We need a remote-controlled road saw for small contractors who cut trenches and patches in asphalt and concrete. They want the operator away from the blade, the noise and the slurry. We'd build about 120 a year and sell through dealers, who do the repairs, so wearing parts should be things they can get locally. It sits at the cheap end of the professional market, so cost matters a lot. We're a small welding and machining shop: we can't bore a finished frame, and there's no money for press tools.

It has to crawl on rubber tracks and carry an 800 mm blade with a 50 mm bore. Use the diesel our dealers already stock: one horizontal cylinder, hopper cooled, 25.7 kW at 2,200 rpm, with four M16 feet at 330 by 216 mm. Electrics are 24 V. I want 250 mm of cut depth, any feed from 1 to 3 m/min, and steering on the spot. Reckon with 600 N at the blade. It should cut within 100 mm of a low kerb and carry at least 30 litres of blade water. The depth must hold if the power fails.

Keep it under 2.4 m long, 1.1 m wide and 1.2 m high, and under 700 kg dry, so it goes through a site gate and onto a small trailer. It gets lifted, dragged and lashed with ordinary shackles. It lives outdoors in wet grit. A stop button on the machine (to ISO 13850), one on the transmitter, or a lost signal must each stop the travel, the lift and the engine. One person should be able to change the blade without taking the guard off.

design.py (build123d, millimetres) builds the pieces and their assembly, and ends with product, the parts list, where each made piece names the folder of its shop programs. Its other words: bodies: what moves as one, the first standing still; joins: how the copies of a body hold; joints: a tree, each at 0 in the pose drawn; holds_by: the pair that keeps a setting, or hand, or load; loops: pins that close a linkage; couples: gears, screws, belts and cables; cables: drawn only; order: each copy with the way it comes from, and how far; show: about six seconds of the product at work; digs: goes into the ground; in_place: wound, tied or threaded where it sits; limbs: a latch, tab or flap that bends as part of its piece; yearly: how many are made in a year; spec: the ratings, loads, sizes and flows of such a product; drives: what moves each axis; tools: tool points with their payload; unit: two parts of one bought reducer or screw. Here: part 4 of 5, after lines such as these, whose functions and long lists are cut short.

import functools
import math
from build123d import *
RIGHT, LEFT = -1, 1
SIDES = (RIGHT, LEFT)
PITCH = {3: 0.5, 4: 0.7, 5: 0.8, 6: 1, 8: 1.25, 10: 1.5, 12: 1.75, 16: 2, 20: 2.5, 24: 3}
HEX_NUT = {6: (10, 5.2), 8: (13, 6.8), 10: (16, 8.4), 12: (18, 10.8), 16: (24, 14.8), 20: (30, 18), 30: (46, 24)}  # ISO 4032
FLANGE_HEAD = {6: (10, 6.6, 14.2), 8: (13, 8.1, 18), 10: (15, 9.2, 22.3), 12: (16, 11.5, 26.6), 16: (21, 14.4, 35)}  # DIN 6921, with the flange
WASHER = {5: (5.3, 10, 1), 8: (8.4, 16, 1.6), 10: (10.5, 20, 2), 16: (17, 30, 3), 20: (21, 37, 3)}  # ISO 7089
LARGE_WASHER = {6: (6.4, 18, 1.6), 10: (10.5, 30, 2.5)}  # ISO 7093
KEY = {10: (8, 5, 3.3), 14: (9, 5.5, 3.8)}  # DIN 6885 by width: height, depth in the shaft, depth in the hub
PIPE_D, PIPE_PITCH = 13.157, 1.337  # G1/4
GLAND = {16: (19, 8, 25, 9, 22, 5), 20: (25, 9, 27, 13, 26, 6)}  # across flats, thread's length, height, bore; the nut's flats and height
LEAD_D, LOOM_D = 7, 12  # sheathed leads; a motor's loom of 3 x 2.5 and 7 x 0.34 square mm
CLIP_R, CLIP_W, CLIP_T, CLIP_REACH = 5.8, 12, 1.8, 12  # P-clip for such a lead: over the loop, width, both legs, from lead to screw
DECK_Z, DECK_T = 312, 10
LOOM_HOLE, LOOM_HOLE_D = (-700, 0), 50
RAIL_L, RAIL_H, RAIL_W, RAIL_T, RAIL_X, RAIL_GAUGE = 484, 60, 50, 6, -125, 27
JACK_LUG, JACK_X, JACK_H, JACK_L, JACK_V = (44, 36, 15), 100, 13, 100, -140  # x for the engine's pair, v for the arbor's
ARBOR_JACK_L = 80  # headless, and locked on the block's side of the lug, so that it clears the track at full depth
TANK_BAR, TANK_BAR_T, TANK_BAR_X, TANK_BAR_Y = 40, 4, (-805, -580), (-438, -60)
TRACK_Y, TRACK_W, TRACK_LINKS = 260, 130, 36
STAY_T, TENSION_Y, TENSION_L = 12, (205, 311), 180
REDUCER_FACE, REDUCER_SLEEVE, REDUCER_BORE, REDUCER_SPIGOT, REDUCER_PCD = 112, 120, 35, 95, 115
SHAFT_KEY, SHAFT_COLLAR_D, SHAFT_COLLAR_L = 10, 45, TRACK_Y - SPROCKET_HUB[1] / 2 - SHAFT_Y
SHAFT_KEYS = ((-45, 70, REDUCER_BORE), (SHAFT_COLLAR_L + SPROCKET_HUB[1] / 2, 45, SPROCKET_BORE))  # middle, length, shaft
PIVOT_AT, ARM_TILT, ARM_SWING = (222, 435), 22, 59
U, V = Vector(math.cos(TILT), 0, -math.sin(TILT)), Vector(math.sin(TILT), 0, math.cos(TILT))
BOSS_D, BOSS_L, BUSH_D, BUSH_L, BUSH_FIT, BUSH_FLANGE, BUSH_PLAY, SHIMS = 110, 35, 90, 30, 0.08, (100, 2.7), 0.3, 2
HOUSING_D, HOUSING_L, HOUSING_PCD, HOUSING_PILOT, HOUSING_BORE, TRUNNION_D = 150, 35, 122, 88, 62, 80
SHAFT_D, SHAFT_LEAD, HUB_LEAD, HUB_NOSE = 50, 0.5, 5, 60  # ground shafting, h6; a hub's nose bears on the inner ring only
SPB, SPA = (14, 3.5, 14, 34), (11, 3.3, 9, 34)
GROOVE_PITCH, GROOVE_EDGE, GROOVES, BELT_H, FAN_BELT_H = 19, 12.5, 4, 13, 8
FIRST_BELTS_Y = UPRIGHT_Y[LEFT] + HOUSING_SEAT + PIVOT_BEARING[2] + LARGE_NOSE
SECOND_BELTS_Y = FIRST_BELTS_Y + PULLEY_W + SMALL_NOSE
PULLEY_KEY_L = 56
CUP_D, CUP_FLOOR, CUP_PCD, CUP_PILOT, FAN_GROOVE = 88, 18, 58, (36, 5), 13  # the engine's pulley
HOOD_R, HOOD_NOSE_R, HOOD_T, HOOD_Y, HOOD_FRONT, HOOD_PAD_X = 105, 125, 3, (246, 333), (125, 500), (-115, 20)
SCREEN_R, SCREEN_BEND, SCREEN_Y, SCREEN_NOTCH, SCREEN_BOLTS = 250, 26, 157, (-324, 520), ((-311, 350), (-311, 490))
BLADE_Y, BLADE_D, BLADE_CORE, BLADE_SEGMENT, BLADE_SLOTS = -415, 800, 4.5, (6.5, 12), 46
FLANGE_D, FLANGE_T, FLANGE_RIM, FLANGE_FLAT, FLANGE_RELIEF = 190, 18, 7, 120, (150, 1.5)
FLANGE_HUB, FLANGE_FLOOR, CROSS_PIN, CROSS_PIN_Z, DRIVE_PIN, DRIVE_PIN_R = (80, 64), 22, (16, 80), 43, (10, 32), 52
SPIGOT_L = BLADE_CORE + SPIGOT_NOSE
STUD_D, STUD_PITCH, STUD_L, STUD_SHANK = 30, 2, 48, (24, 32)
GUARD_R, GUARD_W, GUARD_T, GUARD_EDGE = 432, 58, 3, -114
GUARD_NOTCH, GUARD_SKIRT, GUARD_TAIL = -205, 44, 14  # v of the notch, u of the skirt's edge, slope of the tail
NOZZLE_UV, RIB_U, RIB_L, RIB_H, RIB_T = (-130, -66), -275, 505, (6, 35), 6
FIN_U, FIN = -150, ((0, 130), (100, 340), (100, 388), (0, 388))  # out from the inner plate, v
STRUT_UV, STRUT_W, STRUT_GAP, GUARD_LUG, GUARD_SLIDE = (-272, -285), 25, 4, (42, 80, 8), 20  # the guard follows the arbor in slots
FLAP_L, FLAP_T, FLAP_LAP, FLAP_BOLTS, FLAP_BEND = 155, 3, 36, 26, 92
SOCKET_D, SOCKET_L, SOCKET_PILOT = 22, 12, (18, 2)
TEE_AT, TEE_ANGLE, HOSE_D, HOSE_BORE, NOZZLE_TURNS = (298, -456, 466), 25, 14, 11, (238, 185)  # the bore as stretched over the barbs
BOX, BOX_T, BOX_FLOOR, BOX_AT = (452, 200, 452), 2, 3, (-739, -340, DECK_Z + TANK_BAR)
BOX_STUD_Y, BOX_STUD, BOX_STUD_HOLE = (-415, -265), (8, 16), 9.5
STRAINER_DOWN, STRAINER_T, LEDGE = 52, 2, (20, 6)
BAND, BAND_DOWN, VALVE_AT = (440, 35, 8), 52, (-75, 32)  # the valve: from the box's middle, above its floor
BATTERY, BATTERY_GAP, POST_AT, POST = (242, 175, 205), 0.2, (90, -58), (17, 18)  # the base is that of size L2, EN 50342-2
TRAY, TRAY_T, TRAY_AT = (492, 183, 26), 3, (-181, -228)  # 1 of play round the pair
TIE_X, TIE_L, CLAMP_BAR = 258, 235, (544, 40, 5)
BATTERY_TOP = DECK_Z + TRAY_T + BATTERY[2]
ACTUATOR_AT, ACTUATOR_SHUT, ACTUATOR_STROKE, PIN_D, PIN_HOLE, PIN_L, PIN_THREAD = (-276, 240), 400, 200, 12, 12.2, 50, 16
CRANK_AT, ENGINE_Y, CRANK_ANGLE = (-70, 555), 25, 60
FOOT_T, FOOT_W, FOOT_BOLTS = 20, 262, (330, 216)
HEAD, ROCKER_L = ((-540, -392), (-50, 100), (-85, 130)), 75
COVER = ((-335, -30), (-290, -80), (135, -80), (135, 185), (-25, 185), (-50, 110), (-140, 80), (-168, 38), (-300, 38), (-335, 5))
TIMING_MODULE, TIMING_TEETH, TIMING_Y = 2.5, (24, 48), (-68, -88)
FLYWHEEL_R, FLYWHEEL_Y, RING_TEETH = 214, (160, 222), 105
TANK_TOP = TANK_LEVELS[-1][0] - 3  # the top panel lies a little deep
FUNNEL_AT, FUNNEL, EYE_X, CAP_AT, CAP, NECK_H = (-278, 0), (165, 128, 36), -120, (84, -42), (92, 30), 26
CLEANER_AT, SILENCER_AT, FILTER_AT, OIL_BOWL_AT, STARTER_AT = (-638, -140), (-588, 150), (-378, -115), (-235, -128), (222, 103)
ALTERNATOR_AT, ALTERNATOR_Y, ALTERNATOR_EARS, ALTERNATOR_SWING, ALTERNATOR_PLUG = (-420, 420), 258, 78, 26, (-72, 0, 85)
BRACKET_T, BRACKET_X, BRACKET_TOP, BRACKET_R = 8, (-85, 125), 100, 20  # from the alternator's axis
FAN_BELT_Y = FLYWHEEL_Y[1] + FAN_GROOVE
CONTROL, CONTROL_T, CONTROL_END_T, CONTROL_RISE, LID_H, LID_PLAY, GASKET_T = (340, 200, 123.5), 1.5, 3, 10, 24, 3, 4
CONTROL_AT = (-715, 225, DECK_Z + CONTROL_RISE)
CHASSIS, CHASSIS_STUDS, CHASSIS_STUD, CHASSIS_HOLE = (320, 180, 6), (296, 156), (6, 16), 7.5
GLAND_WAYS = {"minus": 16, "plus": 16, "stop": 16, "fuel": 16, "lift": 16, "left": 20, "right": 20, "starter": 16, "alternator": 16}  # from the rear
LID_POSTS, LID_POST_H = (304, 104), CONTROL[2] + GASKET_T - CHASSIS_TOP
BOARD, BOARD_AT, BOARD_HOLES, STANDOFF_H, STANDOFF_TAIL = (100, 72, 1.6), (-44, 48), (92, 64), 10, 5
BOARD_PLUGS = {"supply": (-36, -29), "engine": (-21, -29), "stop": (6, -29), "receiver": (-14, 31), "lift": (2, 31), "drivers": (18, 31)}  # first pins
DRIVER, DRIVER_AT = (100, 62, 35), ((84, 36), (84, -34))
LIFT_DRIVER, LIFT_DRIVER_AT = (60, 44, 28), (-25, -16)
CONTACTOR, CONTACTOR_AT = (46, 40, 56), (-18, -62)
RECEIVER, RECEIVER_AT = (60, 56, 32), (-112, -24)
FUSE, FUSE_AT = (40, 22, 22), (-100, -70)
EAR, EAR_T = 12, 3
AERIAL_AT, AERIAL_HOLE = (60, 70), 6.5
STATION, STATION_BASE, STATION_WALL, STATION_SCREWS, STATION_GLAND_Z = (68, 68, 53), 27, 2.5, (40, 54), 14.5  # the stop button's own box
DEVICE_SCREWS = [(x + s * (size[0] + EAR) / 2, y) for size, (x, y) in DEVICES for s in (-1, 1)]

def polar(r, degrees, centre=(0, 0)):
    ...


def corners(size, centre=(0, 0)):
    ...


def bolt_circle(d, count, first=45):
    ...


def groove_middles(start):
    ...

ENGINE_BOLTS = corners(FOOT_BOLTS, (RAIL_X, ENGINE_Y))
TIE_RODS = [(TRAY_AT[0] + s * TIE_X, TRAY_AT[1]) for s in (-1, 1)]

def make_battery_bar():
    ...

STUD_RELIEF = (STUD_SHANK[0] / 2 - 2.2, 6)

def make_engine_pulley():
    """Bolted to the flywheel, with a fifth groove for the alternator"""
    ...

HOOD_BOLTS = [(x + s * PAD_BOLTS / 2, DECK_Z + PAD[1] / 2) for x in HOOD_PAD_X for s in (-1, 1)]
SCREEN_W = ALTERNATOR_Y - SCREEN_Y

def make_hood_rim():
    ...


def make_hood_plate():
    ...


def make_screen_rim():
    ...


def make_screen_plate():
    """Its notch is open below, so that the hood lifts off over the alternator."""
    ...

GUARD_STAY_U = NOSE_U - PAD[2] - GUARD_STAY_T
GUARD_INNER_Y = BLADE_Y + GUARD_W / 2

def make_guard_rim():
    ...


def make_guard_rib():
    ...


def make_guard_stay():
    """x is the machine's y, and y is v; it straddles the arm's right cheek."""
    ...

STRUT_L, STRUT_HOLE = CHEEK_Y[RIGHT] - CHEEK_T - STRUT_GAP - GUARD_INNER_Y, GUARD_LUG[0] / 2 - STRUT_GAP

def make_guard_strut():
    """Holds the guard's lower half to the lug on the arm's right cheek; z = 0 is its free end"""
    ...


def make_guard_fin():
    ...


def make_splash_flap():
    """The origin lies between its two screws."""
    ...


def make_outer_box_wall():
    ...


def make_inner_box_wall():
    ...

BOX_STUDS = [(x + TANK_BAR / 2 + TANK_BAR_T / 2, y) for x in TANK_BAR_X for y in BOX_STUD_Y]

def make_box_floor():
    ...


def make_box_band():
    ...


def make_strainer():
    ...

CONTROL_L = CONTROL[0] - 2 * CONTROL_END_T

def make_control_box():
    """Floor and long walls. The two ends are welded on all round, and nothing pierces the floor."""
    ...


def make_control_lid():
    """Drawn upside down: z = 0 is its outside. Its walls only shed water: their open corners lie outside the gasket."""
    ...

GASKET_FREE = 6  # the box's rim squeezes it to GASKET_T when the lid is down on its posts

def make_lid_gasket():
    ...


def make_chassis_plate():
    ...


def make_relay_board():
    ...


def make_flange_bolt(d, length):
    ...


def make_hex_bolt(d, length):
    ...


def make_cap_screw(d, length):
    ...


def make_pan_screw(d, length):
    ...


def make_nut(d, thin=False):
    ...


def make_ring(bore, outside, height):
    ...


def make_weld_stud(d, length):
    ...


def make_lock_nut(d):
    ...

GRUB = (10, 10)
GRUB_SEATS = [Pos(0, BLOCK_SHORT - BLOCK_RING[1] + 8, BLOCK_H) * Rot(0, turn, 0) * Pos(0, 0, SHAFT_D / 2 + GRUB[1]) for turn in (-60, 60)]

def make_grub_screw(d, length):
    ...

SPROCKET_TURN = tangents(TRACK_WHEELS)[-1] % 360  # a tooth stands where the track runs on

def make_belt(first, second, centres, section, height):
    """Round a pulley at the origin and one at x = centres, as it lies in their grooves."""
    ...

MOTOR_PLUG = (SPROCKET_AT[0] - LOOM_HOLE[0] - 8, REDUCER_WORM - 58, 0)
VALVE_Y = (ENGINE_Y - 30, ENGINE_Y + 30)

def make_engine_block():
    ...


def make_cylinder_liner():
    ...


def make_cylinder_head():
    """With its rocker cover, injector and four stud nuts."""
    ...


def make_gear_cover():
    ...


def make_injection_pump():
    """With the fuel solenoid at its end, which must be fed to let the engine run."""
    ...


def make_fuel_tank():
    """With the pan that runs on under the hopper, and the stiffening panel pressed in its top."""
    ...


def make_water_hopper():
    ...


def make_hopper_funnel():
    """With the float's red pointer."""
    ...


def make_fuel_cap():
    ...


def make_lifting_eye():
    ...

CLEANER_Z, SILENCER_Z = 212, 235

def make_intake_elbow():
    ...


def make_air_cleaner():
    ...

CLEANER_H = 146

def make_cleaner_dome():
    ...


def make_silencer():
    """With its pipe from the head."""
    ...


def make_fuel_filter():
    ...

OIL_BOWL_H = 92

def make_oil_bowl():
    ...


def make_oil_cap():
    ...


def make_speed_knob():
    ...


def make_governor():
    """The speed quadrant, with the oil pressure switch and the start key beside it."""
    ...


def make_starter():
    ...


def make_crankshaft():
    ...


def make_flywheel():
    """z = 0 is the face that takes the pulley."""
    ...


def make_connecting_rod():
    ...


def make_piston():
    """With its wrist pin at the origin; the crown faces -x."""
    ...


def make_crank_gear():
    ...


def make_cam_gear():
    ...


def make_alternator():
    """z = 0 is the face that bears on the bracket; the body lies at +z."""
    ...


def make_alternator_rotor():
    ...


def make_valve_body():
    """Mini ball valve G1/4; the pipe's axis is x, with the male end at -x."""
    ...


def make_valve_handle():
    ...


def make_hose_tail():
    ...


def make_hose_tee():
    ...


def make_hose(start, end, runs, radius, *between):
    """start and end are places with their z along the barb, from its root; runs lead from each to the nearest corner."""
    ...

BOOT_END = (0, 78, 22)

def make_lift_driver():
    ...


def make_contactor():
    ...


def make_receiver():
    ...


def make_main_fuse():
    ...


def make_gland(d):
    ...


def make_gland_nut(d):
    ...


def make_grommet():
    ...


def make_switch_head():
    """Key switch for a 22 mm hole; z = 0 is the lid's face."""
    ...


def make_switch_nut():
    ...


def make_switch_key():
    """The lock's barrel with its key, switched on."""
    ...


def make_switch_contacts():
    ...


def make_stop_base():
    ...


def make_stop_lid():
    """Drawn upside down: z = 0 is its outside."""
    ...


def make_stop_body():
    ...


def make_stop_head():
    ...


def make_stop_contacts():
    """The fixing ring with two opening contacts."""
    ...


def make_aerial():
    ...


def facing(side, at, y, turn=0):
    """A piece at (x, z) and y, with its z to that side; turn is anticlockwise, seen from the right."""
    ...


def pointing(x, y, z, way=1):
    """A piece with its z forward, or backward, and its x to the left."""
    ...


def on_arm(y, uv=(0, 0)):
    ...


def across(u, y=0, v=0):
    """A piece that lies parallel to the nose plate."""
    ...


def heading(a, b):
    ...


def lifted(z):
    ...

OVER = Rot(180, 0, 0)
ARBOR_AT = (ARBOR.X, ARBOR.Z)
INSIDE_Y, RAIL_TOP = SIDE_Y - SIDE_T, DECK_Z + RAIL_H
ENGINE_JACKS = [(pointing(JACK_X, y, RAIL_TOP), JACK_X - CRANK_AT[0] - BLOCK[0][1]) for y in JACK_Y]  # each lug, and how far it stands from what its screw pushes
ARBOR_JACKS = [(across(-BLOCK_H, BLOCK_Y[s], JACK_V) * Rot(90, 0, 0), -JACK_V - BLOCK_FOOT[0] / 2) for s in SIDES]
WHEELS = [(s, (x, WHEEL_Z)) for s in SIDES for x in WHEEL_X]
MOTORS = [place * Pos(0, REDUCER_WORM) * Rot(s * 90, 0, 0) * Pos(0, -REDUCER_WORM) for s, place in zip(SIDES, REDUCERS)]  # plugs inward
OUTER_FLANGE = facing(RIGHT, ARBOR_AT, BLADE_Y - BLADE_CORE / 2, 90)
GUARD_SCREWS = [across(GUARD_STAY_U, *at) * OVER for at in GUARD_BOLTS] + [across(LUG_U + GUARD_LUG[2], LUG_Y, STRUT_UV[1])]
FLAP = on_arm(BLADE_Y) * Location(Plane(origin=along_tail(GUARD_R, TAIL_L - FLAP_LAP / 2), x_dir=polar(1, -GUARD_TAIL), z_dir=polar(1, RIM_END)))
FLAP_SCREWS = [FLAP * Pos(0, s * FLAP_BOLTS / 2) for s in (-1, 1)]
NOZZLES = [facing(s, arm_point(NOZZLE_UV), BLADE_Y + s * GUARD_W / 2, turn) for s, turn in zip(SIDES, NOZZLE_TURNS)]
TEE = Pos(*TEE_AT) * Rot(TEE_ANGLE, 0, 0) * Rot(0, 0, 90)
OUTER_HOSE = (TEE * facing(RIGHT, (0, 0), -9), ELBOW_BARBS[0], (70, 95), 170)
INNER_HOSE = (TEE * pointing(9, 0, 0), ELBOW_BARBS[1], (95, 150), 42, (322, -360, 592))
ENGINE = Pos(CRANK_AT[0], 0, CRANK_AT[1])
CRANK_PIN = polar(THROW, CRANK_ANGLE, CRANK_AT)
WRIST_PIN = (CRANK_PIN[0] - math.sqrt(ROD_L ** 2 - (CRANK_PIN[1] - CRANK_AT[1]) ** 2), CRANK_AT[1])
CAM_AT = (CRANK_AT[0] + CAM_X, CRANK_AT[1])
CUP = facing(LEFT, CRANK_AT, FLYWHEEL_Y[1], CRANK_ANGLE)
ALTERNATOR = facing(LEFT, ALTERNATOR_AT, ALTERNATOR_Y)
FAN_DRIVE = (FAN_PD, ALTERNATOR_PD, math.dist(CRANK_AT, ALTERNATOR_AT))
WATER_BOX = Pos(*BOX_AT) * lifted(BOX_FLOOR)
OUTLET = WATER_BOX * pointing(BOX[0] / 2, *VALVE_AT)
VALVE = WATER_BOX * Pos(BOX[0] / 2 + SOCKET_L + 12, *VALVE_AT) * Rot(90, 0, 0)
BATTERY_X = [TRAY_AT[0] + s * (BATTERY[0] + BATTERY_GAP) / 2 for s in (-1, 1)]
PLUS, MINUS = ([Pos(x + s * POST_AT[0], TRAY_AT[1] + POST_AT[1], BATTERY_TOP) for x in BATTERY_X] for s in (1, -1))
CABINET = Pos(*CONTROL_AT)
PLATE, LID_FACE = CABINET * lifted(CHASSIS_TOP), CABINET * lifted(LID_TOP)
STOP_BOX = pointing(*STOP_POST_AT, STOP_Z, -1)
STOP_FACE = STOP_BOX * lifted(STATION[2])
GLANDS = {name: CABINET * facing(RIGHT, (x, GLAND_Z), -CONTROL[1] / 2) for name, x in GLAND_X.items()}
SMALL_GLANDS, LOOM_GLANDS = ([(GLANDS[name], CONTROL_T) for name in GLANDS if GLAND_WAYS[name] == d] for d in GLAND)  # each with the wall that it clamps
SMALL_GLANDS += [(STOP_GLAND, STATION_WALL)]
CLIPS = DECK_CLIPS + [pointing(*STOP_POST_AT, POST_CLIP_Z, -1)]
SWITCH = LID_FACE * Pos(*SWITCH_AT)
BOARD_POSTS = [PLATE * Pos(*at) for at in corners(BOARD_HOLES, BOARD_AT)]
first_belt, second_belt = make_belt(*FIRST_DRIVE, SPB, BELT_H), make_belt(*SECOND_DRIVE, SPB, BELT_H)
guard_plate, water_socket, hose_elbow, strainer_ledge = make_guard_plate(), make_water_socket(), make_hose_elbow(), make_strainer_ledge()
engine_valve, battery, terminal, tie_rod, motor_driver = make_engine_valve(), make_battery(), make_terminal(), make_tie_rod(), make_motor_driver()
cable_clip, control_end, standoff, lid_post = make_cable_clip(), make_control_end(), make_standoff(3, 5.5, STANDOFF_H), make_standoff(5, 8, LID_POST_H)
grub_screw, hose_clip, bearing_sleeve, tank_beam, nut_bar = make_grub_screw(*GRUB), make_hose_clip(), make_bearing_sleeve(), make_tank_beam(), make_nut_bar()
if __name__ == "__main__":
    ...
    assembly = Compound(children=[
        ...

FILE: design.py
        OUTER_FLANGE * lifted(FLANGE_T) * make_nut(STUD_D),  # Blade nut-1
        *[facing(RIGHT, CRANK_AT, y, heading(CRANK_AT, PIVOT_AT)) * first_belt for y in groove_middles(FIRST_BELTS_Y)],  # Engine belt
        *[facing(RIGHT, PIVOT_AT, y, heading(PIVOT_AT, ARBOR_AT)) * second_belt for y in groove_middles(SECOND_BELTS_Y)],  # Arbor belt
        facing(RIGHT, CRANK_AT, sum(HOOD_Y) / 2) * make_hood_rim(),  # Hood rim-1
        facing(RIGHT, CRANK_AT, HOOD_Y[1] + HOOD_T) * make_hood_plate(),  # Hood plate-1
        *[facing(LEFT, at, HOOD_Y[1] + HOOD_T) * make_flange_bolt(12, 25) for at in HOOD_BOLTS],  # Hood bolt
        facing(RIGHT, CRANK_AT, SCREEN_Y + SCREEN_W / 2) * make_screen_rim(),  # Screen rim-1
        facing(RIGHT, CRANK_AT, ALTERNATOR_Y + HOOD_T) * make_screen_plate(),  # Screen plate-1
        *[facing(LEFT, at, ALTERNATOR_Y + HOOD_T) * make_flange_bolt(8, 12) for at in SCREEN_BOLTS],  # Screen bolt

        *[on_arm(y) * guard_plate for y in (BLADE_Y - GUARD_W / 2 + GUARD_T, GUARD_INNER_Y)],  # Guard plate
        on_arm(BLADE_Y) * make_guard_rim(),  # Guard rim-1
        across(RIB_U, BLADE_Y - GUARD_W / 2) * Rot(0, 0, 90) * make_guard_rib(),  # Guard rib-1
        across(GUARD_STAY_U) * make_guard_stay(),  # Guard stay-1
        across(FIN_U, GUARD_INNER_Y) * make_guard_fin(),  # Guard fin-1
        on_arm(GUARD_INNER_Y + STRUT_L, STRUT_UV) * make_guard_strut(),  # Guard strut-1
        *[place * make_flange_bolt(12, 30) for place in GUARD_SCREWS],  # Guard bolt
        FLAP * make_splash_flap(),  # Splash flap-1
        *[place * lifted(FLAP_T) * make_ring(*LARGE_WASHER[6]) for place in FLAP_SCREWS],  # Flap washer
        *[place * lifted(FLAP_T + LARGE_WASHER[6][2]) * make_flange_bolt(6, 20) for place in FLAP_SCREWS],  # Flap bolt
        *[place * OVER * lifted(GUARD_T) * make_lock_nut(6) for place in FLAP_SCREWS],  # Flap nut
        *[place * water_socket for place in (*NOZZLES, OUTLET)],  # Water socket
        *[place * lifted(SOCKET_L) * hose_elbow for place in NOZZLES],  # Hose elbow
        TEE * make_hose_tee(),  # Hose tee-1
        Location() * make_hose(*OUTER_HOSE),  # Outer hose-1
        Location() * make_hose(*INNER_HOSE),  # Inner hose-1
        *[end * lifted(6) * hose_clip for hose in (OUTER_HOSE, INNER_HOSE) for end in hose[:2]],  # Hose clip

        Pos(*BOX_AT) * make_box_floor(),  # Box floor-1
        WATER_BOX * make_outer_box_wall(),  # Outer box wall-1
        WATER_BOX * Rot(0, 0, 180) * make_inner_box_wall(),  # Inner box wall-1
        WATER_BOX * facing(RIGHT, (0, BOX[2] - BAND_DOWN - BAND[1] / 2), -(BOX[1] + BAND[2]) / 2) * make_box_band(),  # Box band-1
        *[WATER_BOX * Pos(s * (BOX[0] / 2 - BOX_T - LEDGE[0] / 2), 0, BOX[2] - STRAINER_DOWN - STRAINER_T - LEDGE[1] / 2) * Rot(0, 0, 90) * strainer_ledge for s in (-1, 1)],  # Strainer ledge
        WATER_BOX * lifted(BOX[2] - STRAINER_DOWN - STRAINER_T) * make_strainer(),  # Strainer-1
        *[Pos(*at, BOX_AT[2]) * OVER * make_weld_stud(*BOX_STUD) for at in BOX_STUDS],  # Box stud
        *[Pos(*at, BOX_AT[2] - TANK_BAR_T) * OVER * make_ring(*WASHER[8]) for at in BOX_STUDS],  # Box washer
        *[Pos(*at, BOX_AT[2] - TANK_BAR_T - WASHER[8][2]) * OVER * make_lock_nut(8) for at in BOX_STUDS],  # Box nut
        VALVE * make_valve_body(),  # Valve body-1
        VALVE * make_valve_handle(),  # Valve handle-1
        VALVE * pointing(21, 0, 0) * make_hose_tail(),  # Hose tail-1

        ENGINE * make_engine_block(),  # Engine block-1
        ENGINE * make_cylinder_liner(),  # Cylinder liner-1
        ENGINE * make_cylinder_head(),  # Cylinder head-1
        *[ENGINE * pointing(HEAD[0][1], y, 0, -1) * engine_valve for y in VALVE_Y],  # Engine valve
        ENGINE * make_gear_cover(),  # Gear cover-1
        ENGINE * make_injection_pump(),  # Injection pump-1
        ENGINE * make_fuel_tank(),  # Fuel tank-1
        ENGINE * make_water_hopper(),  # Water hopper-1
        ENGINE * Pos(*FUNNEL_AT, TANK_TOP) * make_hopper_funnel(),  # Hopper funnel-1
        ENGINE * Pos(*CAP_AT, TANK_TOP + NECK_H - 6) * make_fuel_cap(),  # Fuel cap-1
        ENGINE * Pos(EYE_X, 0, TANK_TOP) * make_lifting_eye(),  # Lifting eye-1
        ENGINE * make_intake_elbow(),  # Intake elbow-1
        ENGINE * Pos(*CLEANER_AT, CLEANER_Z) * make_air_cleaner(),  # Air cleaner-1
        ENGINE * Pos(*CLEANER_AT, CLEANER_Z + CLEANER_H) * make_cleaner_dome(),  # Cleaner dome-1
        ENGINE * make_silencer(),  # Silencer-1
        ENGINE * make_fuel_filter(),  # Fuel filter-1
        ENGINE * Pos(*OIL_BOWL_AT, COVER[7][1]) * make_oil_bowl(),  # Oil bowl-1
        ENGINE * Pos(*OIL_BOWL_AT, COVER[7][1] + OIL_BOWL_H) * make_oil_cap(),  # Oil cap-1
        ENGINE * make_speed_knob(),  # Speed knob-1
        ENGINE * make_governor(),  # Governor-1
        ENGINE * make_starter(),  # Starter-1
        facing(RIGHT, CRANK_AT, ENGINE_Y, CRANK_ANGLE) * make_crankshaft(),  # Crankshaft-1
        facing(RIGHT, CRANK_AT, FLYWHEEL_Y[1], CRANK_ANGLE) * make_flywheel(),  # Flywheel-1
        facing(RIGHT, CRANK_PIN, ENGINE_Y, heading(CRANK_PIN, WRIST_PIN)) * make_connecting_rod(),  # Connecting rod-1
        facing(RIGHT, WRIST_PIN, ENGINE_Y) * make_piston(),  # Piston-1
        facing(RIGHT, CRANK_AT, TIMING_Y[0]) * make_crank_gear(),  # Crank gear-1
        facing(RIGHT, CAM_AT, TIMING_Y[0], 180 / TIMING_TEETH[1]) * make_cam_gear(),  # Cam gear-1
        *[Pos(RAIL_X, ENGINE_Y + s * FOOT_BOLTS[1] / 2, RAIL_TOP + FOOT_T) * nut_bar for s in SIDES],  # Nut bar
        *[Pos(*at, RAIL_TOP - RAIL_T) * OVER * make_flange_bolt(16, 50) for at in ENGINE_BOLTS],  # Engine bolt
        *[lug * Pos(0, JACK_H, JACK_L - gap) * make_hex_bolt(12, JACK_L) for lug, gap in ENGINE_JACKS],  # Jack screw
        *[lug * Pos(0, JACK_H, JACK_LUG[2]) * make_nut(12) for lug, _ in ENGINE_JACKS],  # Jack nut
        *[lug * Pos(0, JACK_H, ARBOR_JACK_L - gap) * make_grub_screw(12, ARBOR_JACK_L) for lug, gap in ARBOR_JACKS],  # Arbor jack screw
        *[lug * Pos(0, JACK_H) * OVER * make_nut(12, thin=True) for lug, _ in ARBOR_JACKS],  # Arbor jack nut
        CUP * make_engine_pulley(),  # Engine pulley-1
        *[CUP * Pos(*at, CUP_FLOOR) * make_cap_screw(12, 35) for at in bolt_circle(CUP_PCD, 4)],  # Pulley screw
        ALTERNATOR * make_alternator(),  # Alternator-1
        ALTERNATOR * make_alternator_rotor(),  # Alternator rotor-1
        *[ALTERNATOR * OVER * Pos(0, s * ALTERNATOR_EARS, BRACKET_T) * make_flange_bolt(10, 25) for s in (-1, 1)],  # Alternator bolt
        facing(RIGHT, CRANK_AT, FAN_BELT_Y, heading(CRANK_AT, ALTERNATOR_AT)) * make_belt(*FAN_DRIVE, SPA, FAN_BELT_H),  # Alternator belt-1

        *[Pos(x, TRAY_AT[1], DECK_Z + TRAY_T) * battery for x in BATTERY_X],  # Battery
        *[Pos(*at, DECK_Z - DECK_T + TIE_L) * tie_rod for at in TIE_RODS],  # Tie rod
        Pos(*TRAY_AT, BATTERY_TOP) * make_battery_bar(),  # Battery bar-1
        *[Pos(*at, BATTERY_TOP + CLAMP_BAR[2]) * make_lock_nut(8) for at in TIE_RODS],  # Tie nut
        PLUS[0] * terminal,  # Plus terminal-1
        PLUS[1] * terminal,  # Fused terminal-1
        *[place * terminal for place in MINUS],  # Minus terminal
        CABINET * make_control_box(),  # Control box-1
        *[CABINET * pointing(x, 0, -CONTROL_RISE) * control_end for x in (-CONTROL[0] / 2, CONTROL_L / 2)],  # Control end
        *[CABINET * Pos(*at, CONTROL_T) * make_weld_stud(*CHASSIS_STUD) for at in corners(CHASSIS_STUDS)],  # Chassis stud
        CABINET * lifted(CONTROL_T) * make_chassis_plate(),  # Chassis plate-1
        *[PLATE * Pos(*at) * make_lock_nut(6) for at in corners(CHASSIS_STUDS)],  # Chassis nut
        *[PLATE * Pos(*at) * motor_driver for at in DRIVER_AT],  # Motor driver
        PLATE * Pos(*LIFT_DRIVER_AT) * make_lift_driver(),  # Lift driver-1
        PLATE * Pos(*CONTACTOR_AT) * make_contactor(),  # Contactor-1
        PLATE * Pos(*RECEIVER_AT) * make_receiver(),  # Receiver-1
        PLATE * Pos(*FUSE_AT) * make_main_fuse(),  # Main fuse-1
        *[PLATE * Pos(*at, EAR_T) * make_pan_screw(4, 8) for at in DEVICE_SCREWS],  # Device screw
        *[place * standoff for place in BOARD_POSTS],  # Standoff
        PLATE * Pos(*BOARD_AT, STANDOFF_H) * make_relay_board(),  # Relay board-1
        *[place * lifted(STANDOFF_H + BOARD[2]) * make_pan_screw(3, 6) for place in BOARD_POSTS],  # Board screw
        *[place * make_gland(16) for place, _ in SMALL_GLANDS],  # Gland
        *[place * OVER * lifted(wall) * make_gland_nut(16) for place, wall in SMALL_GLANDS],  # Gland nut
        *[place * make_gland(20) for place, _ in LOOM_GLANDS],  # Loom gland
        *[place * OVER * lifted(wall) * make_gland_nut(20) for place, wall in LOOM_GLANDS],  # Loom gland nut
        *[PLATE * Pos(*at) * lid_post for at in corners(LID_POSTS)],  # Lid post
        LID_FACE * OVER * make_control_lid(),  # Control lid-1
        LID_FACE * lifted(-CONTROL_T - GASKET_FREE) * make_lid_gasket(),  # Lid gasket-1
        *[LID_FACE * Pos(*at) * make_ring(*WASHER[5]) for at in corners(LID_POSTS)],  # Lid washer
        *[LID_FACE * Pos(*at, WASHER[5][2]) * make_pan_screw(5, 10) for at in corners(LID_POSTS)],  # Lid screw
        SWITCH * make_switch_head(),  # Switch head-1
        SWITCH * make_switch_nut(),  # Switch nut-1
        SWITCH * Rot(0, 0, -45) * make_switch_key(),  # Switch key-1
        SWITCH * make_switch_contacts(),  # Switch contacts-1
        STOP_BOX * make_stop_base(),  # Stop base-1
        *[STOP_BOX * Pos(*at, STATION_WALL) * make_pan_screw(4, 8) for at in corners(STATION_SCREWS)],  # Stop screw
        STOP_FACE * OVER * make_stop_lid(),  # Stop lid-1
        STOP_FACE * make_stop_body(),  # Stop body-1
        STOP_FACE * make_stop_head(),  # Stop head-1
        STOP_FACE * make_stop_contacts(),  # Stop contacts-1
        LID_FACE * Pos(*AERIAL_AT) * make_aerial(),  # Aerial-1
        LID_FACE * Pos(*AERIAL_AT, -CONTROL_T) * OVER * make_nut(6),  # Aerial nut-1
        Pos(*LOOM_HOLE, DECK_Z - DECK_T) * make_grommet(),  # Grommet-1
        *[place * cable_clip for place in CLIPS],  # Cable clip
        *[place * Pos(CLIP_REACH, 0, CLIP_T) * make_pan_screw(5, 10) for place in CLIPS],  # Clip screw
    ])


# ---------------------------------------------------------------- product

STEEL, SHAFTING, IRON = "mild steel S235", "steel C45", "cast iron"
BLACK, GREY, BRIGHT, ZINC, YELLOW_ZINC = "#141416 paint", "#6e7478 paint", "steel", "zinc steel", "#b4ad62 zinc steel"
STAINLESS, PLAIN = "stainless steel", "class 8.8, zinc plated"
BLUE, RED = "#0f6a92 paint", "#d8172b paint"
DIESEL = "diesel engine ZS1135, one cylinder, hopper cooled, 25.7 kW at 2200 rpm, with 24 V starter and start relay, fuel solenoid and oil pressure switch"
GEAR_MOTOR = "worm reducer size 075, 60:1, with planetary gearbox 4:1 and brushless motor 24 V 400 W with Hall sensors and brake"
LIFT = "electric linear actuator 24 V, 10000 N, 5 mm/s, stroke 200"
PILLOW = "UCP210 bearing unit for a 50 mm shaft"
COCK = "small water ball valve G1/4 with red wing handle"
DYNAMO = "self-exciting alternator 28 V 35 A with regulator and SPA pulley"
STOP = "emergency stop station 68 x 68, IP66, with a latching 40 mm head and 2 NC contacts 10 A"
KEY_SWITCH = "main key switch for a 22.3 mm hole, off and on, one closing contact 10 A, IP65"
X, Y, Z = [1, 0, 0], [0, 1, 0], [0, 0, 1]


def made(folder, material=STEEL, finish=BLACK, **more):
    return {"folder": folder, "material": material, "finish": finish, **more}


def bought(name, finish, material, grams, **more):
    return {"bought": name, "finish": finish, "material": material, "grams": grams, **more}


def thread(male, d, start, end, pitch=None):
    return {"male": male, "d": d, "pitch": pitch or PITCH[d], "from": list(start), "to": list(end)}


def flange_bolt(d, length, kind="class 8.8, zinc plated, with locking patch", material=ZINC):
    grams = round(0.0058 * d * d * length + 0.0072 * FLANGE_HEAD[d][0] ** 2 * FLANGE_HEAD[d][1])
    return bought(f"hex flange bolt M{d} x {length}, DIN 6921, {kind}", material, material, grams, threads=[thread(True, d, (0, 0, 0), (0, 0, -length))])


def large_washer(d, material=ZINC):
    bore, outside, height = LARGE_WASHER[d]
    return bought(f"large washer ISO7093 M{d}, {material}", material, material, round(0.00617 * (outside ** 2 - bore ** 2) * height))


def weld_stud(d, length):
    return bought(f"weld stud M{d} x {length}, ISO 13918 PT, steel 4.8, copper plated", "copper plated steel", STEEL, round(0.0052 * d * d * length), threads=[thread(True, d, (0, 0, 2), (0, 0, length))])


def gland_nut(d):
    return bought(f"lock nut M{d} x 1.5 for cable gland", "black plastic", "PA6", 2, threads=[thread(False, d, (0, 0, 0), (0, 0, GLAND[d][5]), 1.5)])


def standoff_of(d, height, finish, material, grams):
    return bought(f"hexagon standoff M{d} x {height:g}, male to female, {material}", finish, material, grams,
                  threads=[thread(True, d, (0, 0, 0), (0, 0, -STANDOFF_TAIL)), thread(False, d, (0, 0, height), (0, 0, height - 2 * d))])


def parallel_key(width, length):
    return bought(f"parallel key DIN6885 A {width} x {KEY[width][0]} x {length}, steel C45", BRIGHT, "steel", round(0.0075 * width * KEY[width][0] * length))


def v_belt(size, grams):
    return bought(f"cogged V-belt {size}", "black rubber", "rubber", grams)


def one(name, *numbers):
    return [f"{name}-{k}" for k in numbers or (1,)]


def every(name, count):
    return one(name, *range(1, count + 1))


def each(*names):
    return [f"{name}-1" for name in names]


def at(xz, y=0):
    return [xz[0], y, xz[1]]


def times(way, factor):
    return [factor * part for part in way]


def put(copies, way=Z, travel=100):
    return {"put": copies, "from": list(way), "travel": travel}


def led(copies, *moves):
    return {"put": copies, "path": [list(move) for move in moves]}


def group(name, steps, way, travel):
    return [{"group": name, "steps": steps}, put(["@" + name], way, travel)]


def hinge(name, on, where, y=0, **more):
    return {"name": name, "type": "hinge", "on": on, "moves": name, "at": at(where, y), "axis": Y, **more}


def joined(kind, first, *others):
    return [[other, first, kind] for other in others]


def spot(place, x=0, y=0, z=0):
    return tuple((place * Pos(x, y, z)).position)


def axis_of(place, way):
    return tuple((place * Pos(*way)).position - place.position)


def cable(d, finish, start, end, *points, bodies=()):
    """start and end are its directions there; bodies name what carries its last points, and the frame carries the rest."""
    ways = [start, *[tuple((Vector(b) - Vector(a)).normalized()) for a, b in zip(points, points[2:])], end]
    carriers = ["frame"] * (len(points) - len(bodies)) + list(bodies)
    return {"d": d, "finish": finish, "through": [[body, list(point), list(way)] for body, point, way in zip(carriers, points, ways)]}


NAMES = {RIGHT: "right", LEFT: "left"}
NUMBER = {RIGHT: 1, LEFT: 2}
OUT = {s: times(Y, s) for s in SIDES}
BACK, DOWNWARD, NOSE_WAY = times(X, -1), times(Z, -1), list(U)
ROLLER_NAMES = [f"{NAMES[s]} {place} wheel" for s in SIDES for place in ("rear", "front")] + [f"{NAMES[s]} idler" for s in SIDES]
ROLLER_TYRES = one("Wheel dish", 2, 4, 6, 8) + every("Idler", 2)
GUARD_WAY = list(V * math.sin(math.radians(GUARD_TAIL)) - U * math.cos(math.radians(GUARD_TAIL)))

ENGINE_STILL = {  # finish, material, grams
    "Engine block": (BLUE, IRON, 72000), "Cylinder liner": (BRIGHT, IRON, 5900), "Cylinder head": (BLUE, IRON, 22000), "Gear cover": (BLUE, IRON, 6000),
    "Injection pump": (ZINC, "steel", 450), "Fuel tank": (RED, "steel", 7600), "Water hopper": (RED, "steel", 1900), "Hopper funnel": ("#e8251c plastic", "PP", 210),
    "Fuel cap": ("#b83a48 plastic", "PP", 150), "Lifting eye": (ZINC, "steel", 150), "Intake elbow": (BLUE, "aluminium", 950), "Air cleaner": (BLACK, "steel", 2500),
    "Cleaner dome": ("#151c2a plastic", "PP", 200), "Silencer": ("#9db4d2 paint", "steel", 3500), "Fuel filter": (BLUE, "aluminium", 600),
    "Oil bowl": ("#b7aaa2 paint", "aluminium", 800), "Oil cap": ("#d8323c plastic", "PP", 60), "Speed knob": ("#d8323c plastic", "PP", 80),
    "Governor": ("#8d8784 paint", "steel", 1000), "Starter": (BLACK, "steel", 7500)}
ENGINE_MOVING = {
    "Engine valve": (BRIGHT, "steel", 230), "Crankshaft": (BRIGHT, "steel", 17000), "Flywheel": (BLACK, IRON, 45000), "Connecting rod": (BRIGHT, "steel", 2850),
    "Piston": ("aluminium", "aluminium", 3400), "Crank gear": (BRIGHT, "steel", 430), "Cam gear": (BRIGHT, "steel", 1880)}
ENGINE_COPIES = each(*ENGINE_STILL, *ENGINE_MOVING) + one("Engine valve", 2)
GUARD_WELDMENT = each("Guard rim", "Guard rib", "Guard stay", "Guard strut", "Guard fin") + every("Guard plate", 2) + every("Water socket", 2)


def track_steps(s):
    """Gear motor, sprocket, idler and road wheels of one side."""
    n, out, inward = NUMBER[s], OUT[s], OUT[-s]
    pair, key_way = (2 * n - 1, 2 * n), at(polar(1, SPROCKET_TURN))

    def bearings(k):
        first, second = (put(one("Wheel bearing", j) + one("Wheel bearing ring", j), way, 40) for j, way in ((2 * k - 1, inward), (2 * k, out)))
        return [first, put(one("Bearing sleeve", k), out, 90), second]

    gear_motor = [put(one("Drive shaft", n)), put(one("Reducer key", n) + one("Sprocket key", n), key_way, 30),
                  put([f"{name}-{n}" for name in ("Reducer housing", "Worm wheel", "Worm", "Track motor", "Motor rotor")], inward, 140),
                  put(one("Shaft washer", pair[0]), inward, 20), put(one("Shaft bolt", pair[0]), inward, 40)]
    steps = [{"group": f"{NAMES[s]} gear motor", "steps": gear_motor}, led([f"@{NAMES[s]} gear motor"], times(inward, 6), times(DOWNWARD, 280)),
             put(one("Reducer bolt", *range(4 * n - 3, 4 * n + 1)), out, 160),
             put(one("Sprocket", n), out, 100), put(one("Shaft washer", pair[1]), out, 50), put(one("Shaft bolt", pair[1]), out, 70),
             *group(f"{NAMES[s]} idler", [put(one("Idler", n)), *bearings(4 + n), put(one("Idler axle", n), inward, 130), put(one("Idler spacer", n), out, 40)], X, 200),
             put(one("Idler bolt", pair[0]), inward, 60), put(one("Idler bolt", pair[1]), out, 60),
             put(one("Tension nut", *pair), BACK, 30), put(one("Tension screw", *pair), BACK, 200),
             put(one("Wheel axle", *pair), out, 180), put(one("Axle washer", *pair), inward, 40), put(one("Axle nut", *pair), inward, 40)]
    for k in pair:
        steps += group(ROLLER_NAMES[k - 1], [put(one("Wheel hub", k)), put(one("Wheel dish", 2 * k - 1), inward, 40), put(one("Wheel dish", 2 * k), out, 40), *bearings(k)], out, 140)
    return steps + [put(one("Wheel washer", *pair), out, 40), put(one("Wheel bolt", *pair), out, 60), {"put": one("Track", n), "in_place": "wound"}]


def pivot_steps(s):
    n = NUMBER[s]
    return [put(one("Pivot shim", n), Z, 160), put(one("Pivot housing", n), OUT[s], 200), put(one("Housing screw", *range(4 * n - 3, 4 * n + 1)), OUT[s], 140)]


def pin_steps(n):
    return [put(one("Fork pin", n), OUT[RIGHT], 80), put(one("Pin washer", n), OUT[LEFT], 30), put(one("Pin nut", n), OUT[LEFT], 30)]


HOSE, LEAD_GREEN, LEAD_RED, LEAD_BLACK = "#c3bff0 plastic", "#a9cc3c plastic", "#c0281e plastic", "black rubber"
BOOTS = [spot(place, *BOOT_END) for place in (MINUS[0], PLUS[0], MINUS[1], PLUS[1])]  # from the rear
ENTRY = {name: (spot(place, z=GLAND[GLAND_WAYS[name]][2] + 6), spot(place, z=-14)) for name, place in GLANDS.items()}  # outside, inside
FUSE_STUDS = [spot(PLATE, FUSE_AT[0] + s * 13, FUSE_AT[1], FUSE[2] + 6) for s in (-1, 1)]
CONTACTOR_STUDS = [spot(PLATE, CONTACTOR_AT[0] + s * 12, CONTACTOR_AT[1], CONTACTOR[2] + 8) for s in (-1, 1)]
EARTH_STUDS = [spot(CABINET, *place, CONTROL_T + CHASSIS_STUD[1]) for place in corners(CHASSIS_STUDS)]
MOTOR_PLUGS = {s: spot(place, *MOTOR_PLUG) for s, place in zip(SIDES, MOTORS)}
FUEL_HOSE = "#d9dde0 plastic"

def driver_plug(k, x):
    return spot(PLATE, DRIVER_AT[k][0] + x, DRIVER_AT[k][1] + 9 - DRIVER[1] / 2, DRIVER[2] + 8)


def lift_plug(x):
    return spot(PLATE, LIFT_DRIVER_AT[0] + x, LIFT_DRIVER_AT[1] + 9 - LIFT_DRIVER[1] / 2, LIFT_DRIVER[2] + 8)


def receiver_plug(x, y):
    return spot(PLATE, RECEIVER_AT[0] + x, RECEIVER_AT[1] + y, RECEIVER[2])


def clipped(number, way):
    """Points through a cable clip, along its y or against it."""
    return [spot(CLIPS[number - 1], 0, way * run, CLIP_R) for run in (-2 * CLIP_W, 0, 2 * CLIP_W)]


def on_engine(*points):
    return [spot(ENGINE, *point) for point in points]


def board_plug(name, pin_number=0, pitch=5.08):
    x, y = BOARD_PLUGS[name]
    return spot(PLATE, BOARD_AT[0] + x + pin_number * pitch, BOARD_AT[1] + y, STANDOFF_H + BOARD[2] + 2 * pitch)


def hoop(d, finish, start, end, height):
    """A lead inside the control box that rises from one terminal and comes down on another."""
    return cable(d, finish, Z, DOWNWARD, start, ((start[0] + end[0]) / 2, (start[1] + end[1]) / 2, CONTROL_AT[2] + height), end)


def motor_loom(s, plug):
    (x, _, _), (outside, inside) = MOTOR_PLUGS[s], ENTRY[NAMES[s]]
    return cable(LOOM_D, LEAD_BLACK, Z, OUT[s], plug, (plug[0], (plug[1] + inside[1]) / 2 + 8, inside[2] + (16 if s == LEFT else -2)), inside, outside,
                 ((x + outside[0]) / 2, 24 + s * 10, 378), (x, s * 11, 325), (x, s * 11, 298), (x, s * 25, 267), MOTOR_PLUGS[s])


product = {
    "name": "Radio-controlled crawler road saw",
    "yearly": 120,
    "pieces": {
        **{name: made(name.lower().replace(" ", "_")) for name in (
            "Side plate", "Cross tube", "Upright", "Engine rail", "Jack lug", "Actuator lug", "Idler stay", "Idler channel", "Tank bar", "Alternator bracket", "Wing beam",
            "Tank beam", "Stop post", "Guard lug", "Screen rim", "Screen plate", "Control end",
            "Cheek", "Arm tube", "Lever", "Nose plate", "Guard pad", "Pivot boss", "Guard plate", "Guard rim", "Guard rib", "Guard stay", "Guard fin", "Water socket",
            "Guard strut", "Hood rim", "Hood plate", "Box floor", "Outer box wall", "Inner box wall", "Box band", "Strainer ledge", "Control box", "Control lid")},
        "Deck": made("deck", threads=[thread(False, 8, (*place, DECK_T), (*place, 0)) for place in TIE_RODS]),
        "Battery tray": made("battery_tray", finish=GREY), "Battery bar": made("battery_bar", finish=GREY), "Strainer": made("strainer", finish="#45453c paint"),
        "Chassis plate": made("chassis_plate", "aluminium 5052-H32", "aluminium"), "Relay board": made("relay_board", "FR4", "green plastic"),
        "Lid gasket": made("lid_gasket", "foam", "black foam"), "Splash flap": made("splash_flap", "rubber NR", "#56657a rubber"),
        "Wheel dish": made("wheel_dish", "steel DC01", YELLOW_ZINC), "Wheel hub": made("wheel_hub", finish=YELLOW_ZINC),
        "Wheel axle": made("wheel_axle", SHAFTING, YELLOW_ZINC), "Idler axle": made("idler_axle", SHAFTING, ZINC), "Idler spacer": made("idler_spacer", finish=ZINC),
        "Bearing sleeve": made("bearing_sleeve", finish=ZINC), "Distance tube": made("distance_tube"),
        "Idler": made("idler", "ductile iron"), "Sprocket": made("sprocket", "ductile iron"), "Drive shaft": made("drive_shaft", "alloy steel 42CrMo4", "blackened steel"),
        "Pivot housing": made("pivot_housing", "ductile iron"), "Countershaft": made("countershaft", SHAFTING, BRIGHT),
        "Arbor": made("arbor", SHAFTING, BRIGHT),
        # The threads of stud, nut and inner flange are left-handed; a listed thread has no hand
        "Blade stud": made("blade_stud", "alloy steel 42CrMo4", ZINC, threads=[thread(True, STUD_SHANK[0], (0, 0, -STUD_RELIEF[1]), (0, 0, -STUD_SHANK[1])),
                                                                              thread(True, STUD_D, (0, 0, 0), (0, 0, STUD_L), STUD_PITCH)]),
        "Inner flange": made("inner_flange", "ductile iron", ZINC, threads=[thread(False, STUD_SHANK[0], (0, 0, -SPIGOT_L), (0, 0, FLANGE_FLOOR))]),
        "Outer flange": made("outer_flange", SHAFTING, ZINC),
        "Large pulley": made("large_pulley", IRON, "#3a3b3f paint"), "Small pulley": made("small_pulley", IRON, "#3a3b3f paint"), "Engine pulley": made("engine_pulley", IRON, "#3a3b3f paint"),
        "Flinger": made("flinger", finish=ZINC), "Nut bar": made("nut_bar", finish=ZINC), "End plate": made("end_plate", finish=ZINC),

        **{name: bought(DIESEL, *data) for name, data in {**ENGINE_STILL, **ENGINE_MOVING}.items()},
        "Flywheel": bought(DIESEL, *ENGINE_MOVING["Flywheel"], threads=[thread(False, 12, (*place, 0), (*place, 24)) for place in bolt_circle(CUP_PCD, 4)]),
        "Reducer housing": bought(GEAR_MOTOR, "#9aa3ad paint", "aluminium", 5300, threads=[
            thread(False, 8, (*place, s * REDUCER_FACE / 2), (*place, s * (REDUCER_FACE / 2 - 16))) for place in bolt_circle(REDUCER_PCD, 4) for s in (-1, 1)]),
        "Worm wheel": bought(GEAR_MOTOR, "bronze", "bronze", 2800), "Worm": bought(GEAR_MOTOR, BRIGHT, "steel", 900),
        "Track motor": bought(GEAR_MOTOR, BLACK, "aluminium", 4600), "Motor rotor": bought(GEAR_MOTOR, BRIGHT, "steel", 1200),
        "Actuator housing": bought(LIFT, "aluminium", "aluminium", 2025), "Actuator motor": bought(LIFT, BLACK, "steel", 1190), "Actuator rod": bought(LIFT, "stainless steel", "stainless steel", 1285),
        "Alternator": bought(DYNAMO, "aluminium", "aluminium", 3200, threads=[thread(False, 10, (0, s * ALTERNATOR_EARS, 0), (0, s * ALTERNATOR_EARS, 16)) for s in (-1, 1)]),
        "Alternator rotor": bought(DYNAMO, BRIGHT, "steel", 2100),
        "Track": bought(f"rubber track {TRACK_W} x 60 x {TRACK_LINKS} with steel cores", "black rubber", "rubber", 9000),
        "Blade": bought(f"diamond road saw blade {BLADE_D} x {SHAFT_D}, {BLADE_SLOTS} segments, with a {DRIVE_PIN[0] + 0.5} drive-pin hole at radius {DRIVE_PIN_R}", "#c2bfb8 steel", "steel", 17100),
        "Engine belt": v_belt("5VX450, pitch length 1140, for SPB grooves", 210), "Arbor belt": v_belt("XPB 1590", 290), "Alternator belt": v_belt("XPA 1060", 110),
        "Wheel bearing": bought("ball bearing 6005-2RS, 25 x 47 x 12", BRIGHT, "bearing steel", 55), "Wheel bearing ring": bought("ball bearing 6005-2RS, 25 x 47 x 12", BRIGHT, "bearing steel", 25),
        **{name: bought("self-aligning ball bearing 2210-2RS, 50 x 90 x 23", BRIGHT, "bearing steel", grams) for name, grams in (("Pivot bearing", 400), ("Pivot bearing ring", 170))},
        "Pillow block": bought(PILLOW, "#17414d paint", IRON, 2450),
        "Pillow block ring": bought(PILLOW, BRIGHT, "bearing steel", 430, threads=[thread(False, GRUB[0], spot(seat, z=-4), spot(seat, z=-GRUB[1])) for seat in GRUB_SEATS]),
        "Pivot bush": bought(f"flanged bronze bush {TRUNNION_D} x {BUSH_D} x {BUSH_L} with grease hole", "bronze", "bronze", 420),
        "Pivot shim": bought("shim rings DIN 988 80 x 100, a pack of about 2 mm, chosen to set the arm's side play", BRIGHT, "steel", 44),
        "V-ring": bought("V-ring seal VA-130, polyurethane", "#b8622e rubber", "rubber", 60),
        "Grease nipple": bought("straight M6 grease nipple", ZINC, "steel", 3, threads=[thread(True, 6, (0, 0, 0), (0, 0, -5.5))]),
        "Reducer key": parallel_key(SHAFT_KEY, SHAFT_KEYS[0][1]), "Sprocket key": parallel_key(SHAFT_KEY, SHAFT_KEYS[1][1]), "Pulley key": parallel_key(14, PULLEY_KEY_L),
        **{name: bought("slotted spring pin ISO 8752 %d x %d, heavy duty" % size, "blackened steel", "spring steel", grams) for name, size, grams in (("Cross pin", CROSS_PIN, 75), ("Drive pin", DRIVE_PIN, 12))},
        "Box stud": weld_stud(*BOX_STUD), "Chassis stud": weld_stud(*CHASSIS_STUD),
        "Fork pin": bought("ISO 7379 screw with a 12 x 50 shoulder and M10 thread", "blackened steel", "steel", 68, threads=[thread(True, 10, (0, 0, -PIN_L), (0, 0, -PIN_L - PIN_THREAD))]),
        "Reducer bolt": flange_bolt(8, 25), "Shaft bolt": flange_bolt(12, 25), "Wheel bolt": flange_bolt(10, 20), "Idler bolt": flange_bolt(12, 30), "End bolt": flange_bolt(12, 30),
        "Block bolt": flange_bolt(16, 60, PLAIN), "Guard bolt": flange_bolt(12, 30), "Hood bolt": flange_bolt(12, 25), "Engine bolt": flange_bolt(16, 50, PLAIN),
        "Alternator bolt": flange_bolt(10, 25), "Screen bolt": flange_bolt(8, 12), "Flap bolt": flange_bolt(6, 20, "stainless A2", STAINLESS),
        "Shaft washer": bought("thick washer ISO 7094 M12, 13.5 x 44 x 4", ZINC, "steel", 43), "Wheel washer": large_washer(10), "Flap washer": large_washer(6, STAINLESS),
        "Flap nut": {"bought": "ISO7040 M6", "finish": STAINLESS, "material": STAINLESS},
        # Housing screws, pulley screws and tie rods go in with thread locker
        **{name: {"bought": size} for name, size in {
            "Axle washer": "ISO7089 M20", "Axle nut": "ISO7040 M20", "Tension screw": f"ISO4017 M12x{TENSION_L}", "Tension nut": "ISO4032 M12", "Pin washer": "ISO7089 M10", "Pin nut": "ISO7040 M10",
            "Housing screw": "ISO4762 M10x35", "Block washer": "ISO7089 M16", "Block nut": "ISO7040 M16", "Box washer": "ISO7089 M8", "Box nut": "ISO7040 M8",
            "Chassis nut": "ISO7040 M6", "Stop screw": "ISO7045 M4x8", "Clip screw": "ISO7045 M5x10",
            "Jack screw": f"ISO4017 M12x{JACK_L}", "Jack nut": "ISO4032 M12", "Arbor jack screw": f"ISO4026 M12x{ARBOR_JACK_L}", "Arbor jack nut": "ISO4035 M12", "Pulley screw": "ISO4762 M12x35",
            "Tie rod": f"ROD M8x{TIE_L}", "Tie nut": "ISO7040 M8", "Device screw": "ISO7045 M4x8", "Board screw": "ISO7045 M3x6", "Lid screw": "ISO7045 M5x10",
            "Grub screw": "ISO4026 M%dx%d" % GRUB, "Lid washer": "NYLON M5", "Gland": "GLAND M16", "Aerial nut": "ISO4032 M6"}.items()},
        "Blade nut": bought("hexagon nut M30 x 2 LH, ISO 8673, left-hand thread", "blackened steel", "steel", 220, threads=[thread(False, STUD_D, (0, 0, 0), (0, 0, HEX_NUT[STUD_D][1]), STUD_PITCH)]),
        "Loom gland": bought("cable gland M20 x 1.5 for 6 to 13 mm, IP68", "black plastic", "PA6", 10, threads=[thread(True, 20, (0, 0, 0), (0, 0, -GLAND[20][1]), 1.5)]),
        "Gland nut": gland_nut(16), "Loom gland nut": gland_nut(20),
        "Cable clip": bought(f"rubber-lined cable clamp DIN 3016, {LEAD_D} x {CLIP_W}, for an M5 screw", ZINC, "steel", 5),
        "Standoff": standoff_of(3, STANDOFF_H, "brass", "brass", 2), "Lid post": standoff_of(5, LID_POST_H, ZINC, "steel", 50),
        "Valve body": bought(COCK, "chrome", "brass", 70, threads=[thread(True, PIPE_D, (-12, 0, 0), (-21, 0, 0), PIPE_PITCH), thread(False, PIPE_D, (21, 0, 0), (12, 0, 0), PIPE_PITCH)]),
        "Valve handle": bought(COCK, "#d8323c plastic", "PA6", 8),
        "Hose tail": bought("nickel-plated hose tail G1/4 for 10 mm hose", "chrome", "brass", 23, threads=[thread(True, PIPE_D, (0, 0, 0), (0, 0, -8), PIPE_PITCH)]),
        "Hose elbow": bought("elbow hose barb fitting R1/4, hose 10 mm, brass", "chrome", "brass", 34, threads=[thread(True, PIPE_D, (0, 0, 0), (0, 0, -11), PIPE_PITCH)]),
        "Hose tee": bought("hose barb tee, hose 10 mm, brass", "chrome", "brass", 45),
        **{f"{name} hose": bought(f"soft PVC water hose 10 x 14, {length} long", HOSE, "PVC", grams, flexible=True, tube=HOSE_D) for name, length, grams in (("Outer", 320, 26), ("Inner", 410, 33))},
        "Hose clip": bought("open band clip for 14 mm hose", "stainless steel", "stainless steel", 2, flexible=True),
        "Battery": bought("lead-acid starter battery 12 V 60 Ah, %d x %d x %d" % BATTERY, "#17171a plastic", "PP", 15000),
        "Plus terminal": bought("battery post clamp with red boot", "#f0303e rubber", "rubber", 110), "Minus terminal": bought("battery post clamp with black boot", "black rubber", "rubber", 110),
        "Fused terminal": bought("battery post clamp with an 80 A cube fuse on its second stud, in a red boot", "#f0303e rubber", "rubber", 150),
        "Motor driver": bought("brushless motor driver 24 V 30 A with brake output", "black anodised aluminium", "aluminium", 320),
        "Lift driver": bought("PWM H-bridge driver for a brushed motor, 24 V 20 A, with soft start and current limit", "black anodised aluminium", "aluminium", 120),
        "Contactor": bought("DC contactor 24 V 100 A", "black plastic", "PA6", 300),
        "Receiver": bought("industrial radio receiver 2.4 GHz, 24 V, with serial output and its own monitored stop relay 4 A, sold with its joystick transmitter", "black plastic", "ABS", 110),
        "Main fuse": bought("MIDI fuse 60 A 32 V in its holder", "black plastic", "PA6", 40),
        "Stop base": bought(STOP, "grey plastic", "PC", 30), "Stop lid": bought(STOP, "yellow plastic", "PC", 30),
        "Stop body": bought(STOP, "yellow plastic", "PA6", 15, threads=[thread(True, 22, (0, 0, 0), (0, 0, -13), 1)]), "Stop head": bought(STOP, "red plastic", "PA6", 20),
        "Stop contacts": bought(STOP, "black plastic", "PA6", 35, threads=[thread(False, 22, (0, 0, -STATION_WALL), (0, 0, -13.5), 1)]),
        "Switch head": bought(KEY_SWITCH, "black plastic", "PA6", 12, threads=[thread(True, 22, (0, 0, -CONTROL_T), (0, 0, -16), 1.5)]), "Switch key": bought(KEY_SWITCH, "chrome", "zinc alloy", 24),
        "Switch nut": bought(KEY_SWITCH, "grey plastic", "PA6", 3, threads=[thread(False, 22, (0, 0, -CONTROL_T), (0, 0, -CONTROL_T - 5), 1.5)]), "Switch contacts": bought(KEY_SWITCH, "grey plastic", "PA6", 20),
        "Aerial": bought("panel aerial 2.4 GHz with lead", "black plastic", "ABS", 15, threads=[thread(True, 6, (0, 0, 0), (0, 0, -10))]),
        "Grommet": bought("open rubber grommet for a 50 mm hole in 10 mm plate", "black rubber", "rubber", 12),
    },
    "bodies": {
        "frame": ["Deck-1"],
        **{f"{NAMES[s]} sprocket": [f"{name}-{n}" for name in ("Sprocket", "Drive shaft", "Worm wheel", "Reducer key", "Sprocket key")]
           + one("Shaft washer", 2 * n - 1, 2 * n) + one("Shaft bolt", 2 * n - 1, 2 * n) for s, n in NUMBER.items()},
        **{f"{NAMES[s]} worm": one("Worm", n) for s, n in NUMBER.items()},
        **{f"{NAMES[s]} rotor": one("Motor rotor", n) for s, n in NUMBER.items()},
        **{name: one("Wheel bearing", 2 * k - 1, 2 * k) + (one("Wheel hub", k) + one("Wheel dish", 2 * k - 1, 2 * k) if k <= len(WHEELS) else one("Idler", k - len(WHEELS)))
           for k, name in enumerate(ROLLER_NAMES, 1)},
        "arm": each("Arm tube", "Nose plate", "Guard lug", "Splash flap", "Hose tee", "Outer hose", "Inner hose") + GUARD_WELDMENT + one("Fork pin", 2) + one("Pin washer", 2) + one("Pin nut", 2)
               + [copy for name in ("Cheek", "Lever", "Guard pad", "Pivot boss", "Pivot bush", "Grease nipple", "Pillow block", "Flap washer", "Flap bolt", "Flap nut", "Hose elbow") for copy in every(name, 2)]
               + [copy for name in ("Block bolt", "Block washer", "Block nut", "Arbor belt", "Hose clip") for copy in every(name, 4)]
               + every("Guard bolt", len(GUARD_SCREWS)) + one("Jack lug", 3, 4) + every("Arbor jack screw", 2) + every("Arbor jack nut", 2),
        "actuator": each("Actuator housing", "Actuator motor"),
        "actuator rod": each("Actuator rod"),
        "countershaft": each("Countershaft", "Distance tube", "Large pulley", "Small pulley", "Flinger", "V-ring")
                        + [copy for name in ("Pulley key", "Pivot bearing ring", "End plate", "End bolt") for copy in every(name, 2)],
        "arbor": each("Arbor", "Blade stud", "Inner flange", "Cross pin", "Drive pin", "Blade", "Outer flange", "Blade nut") + every("Pillow block ring", 2) + every("Grub screw", 4)
                 + ["Large pulley-2", "Pulley key-3", "End plate-3", "End bolt-3"],
        "crank": each("Crankshaft", "Flywheel", "Crank gear", "Engine pulley") + every("Pulley screw", 4),
        "connecting rod": each("Connecting rod"), "piston": each("Piston"), "cam": each("Cam gear"), "alternator": each("Alternator rotor"),
        "water valve": each("Valve handle"), "stop button": each("Stop head"), "main switch": each("Switch key"),
    },
    "joins": [
        *joined("weld", "Deck-1", *each("Alternator bracket", "Battery tray", "Wing beam", "Stop post"), *one("Guard pad", 3, 4),
                *[copy for name in ("Side plate", "Upright", "Engine rail", "Actuator lug", "Tank bar", "Tank beam", "Control end") for copy in every(name, 2)]),
        *[join for n in (1, 2) for join in (
            *joined("weld", f"Side plate-{n}", *every("Cross tube", 2), f"Idler stay-{n}"), [f"Idler channel-{n}", f"Idler stay-{n}", "weld"], [f"Jack lug-{n}", f"Engine rail-{n}", "weld"],
            *joined("weld", f"Cheek-{n}", "Arm tube-1", "Nose plate-1", f"Pivot boss-{n}"), [f"Lever-{n}", "Arm tube-1", "weld"], *joined("weld", "Nose plate-1", f"Guard pad-{n}", f"Jack lug-{n + 2}"),
            *joined("weld", f"Guard plate-{n}", "Guard rim-1", f"Water socket-{n}"),
            [f"Tank beam-{n}", f"Tank bar-{n}", "weld"], [f"Control end-{n}", "Control box-1", "weld"],
            [f"Pivot bush-{n}", f"Pivot boss-{n}", "press"])],
        *joined("clamp", "Battery-1", "Plus terminal-1", "Minus terminal-1"), *joined("clamp", "Battery-2", "Fused terminal-1", "Minus terminal-2"),
        ["Wing beam-1", "Upright-1", "weld"], ["Guard lug-1", "Cheek-1", "weld"], ["Hood rim-1", "Hood plate-1", "weld"], *joined("weld", "Screen plate-1", "Screen rim-1", "Hood rim-1"),
        *joined("weld", "Box floor-1", *every("Box stud", len(BOX_STUDS))), *joined("weld", "Control box-1", *every("Chassis stud", 4)),
        ["Large pulley-1", "Countershaft-1", "press"], *joined("press", "Arbor-1", "Large pulley-2", "Inner flange-1"),
        *[[f"Wheel dish-{k}", f"Wheel hub-{(k + 1) // 2}", "weld"] for k in range(1, 9)],
        *[[f"Wheel bearing-{k}", f"Wheel hub-{(k + 1) // 2}" if k <= 8 else f"Idler-{(k - 7) // 2}", "press"] for k in range(1, 13)],
        ["Guard rib-1", "Guard plate-1", "weld"], *joined("weld", "Guard plate-2", "Guard stay-1", "Guard strut-1", "Guard fin-1"),
        *joined("weld", "Outer box wall-1", "Box floor-1", "Inner box wall-1", "Box band-1", "Strainer ledge-2", "Water socket-3"), *joined("weld", "Inner box wall-1", "Box floor-1", "Strainer ledge-1"),
        *[["Strainer-1", ledge, "rests"] for ledge in every("Strainer ledge", 2)],
        *joined("press", "Inner flange-1", "Cross pin-1", "Drive pin-1"), ["V-ring-1", "Flinger-1", "press"], ["Grommet-1", "Deck-1", "snap"],
        *[join for n, hose in enumerate(each("Outer hose", "Inner hose"), 1)
          for join in joined("press", hose, "Hose tee-1", f"Hose elbow-{n}") + joined("clamp", hose, *one("Hose clip", 2 * n - 1, 2 * n))],
        ["Lid gasket-1", "Control lid-1", "glue"],
    ],
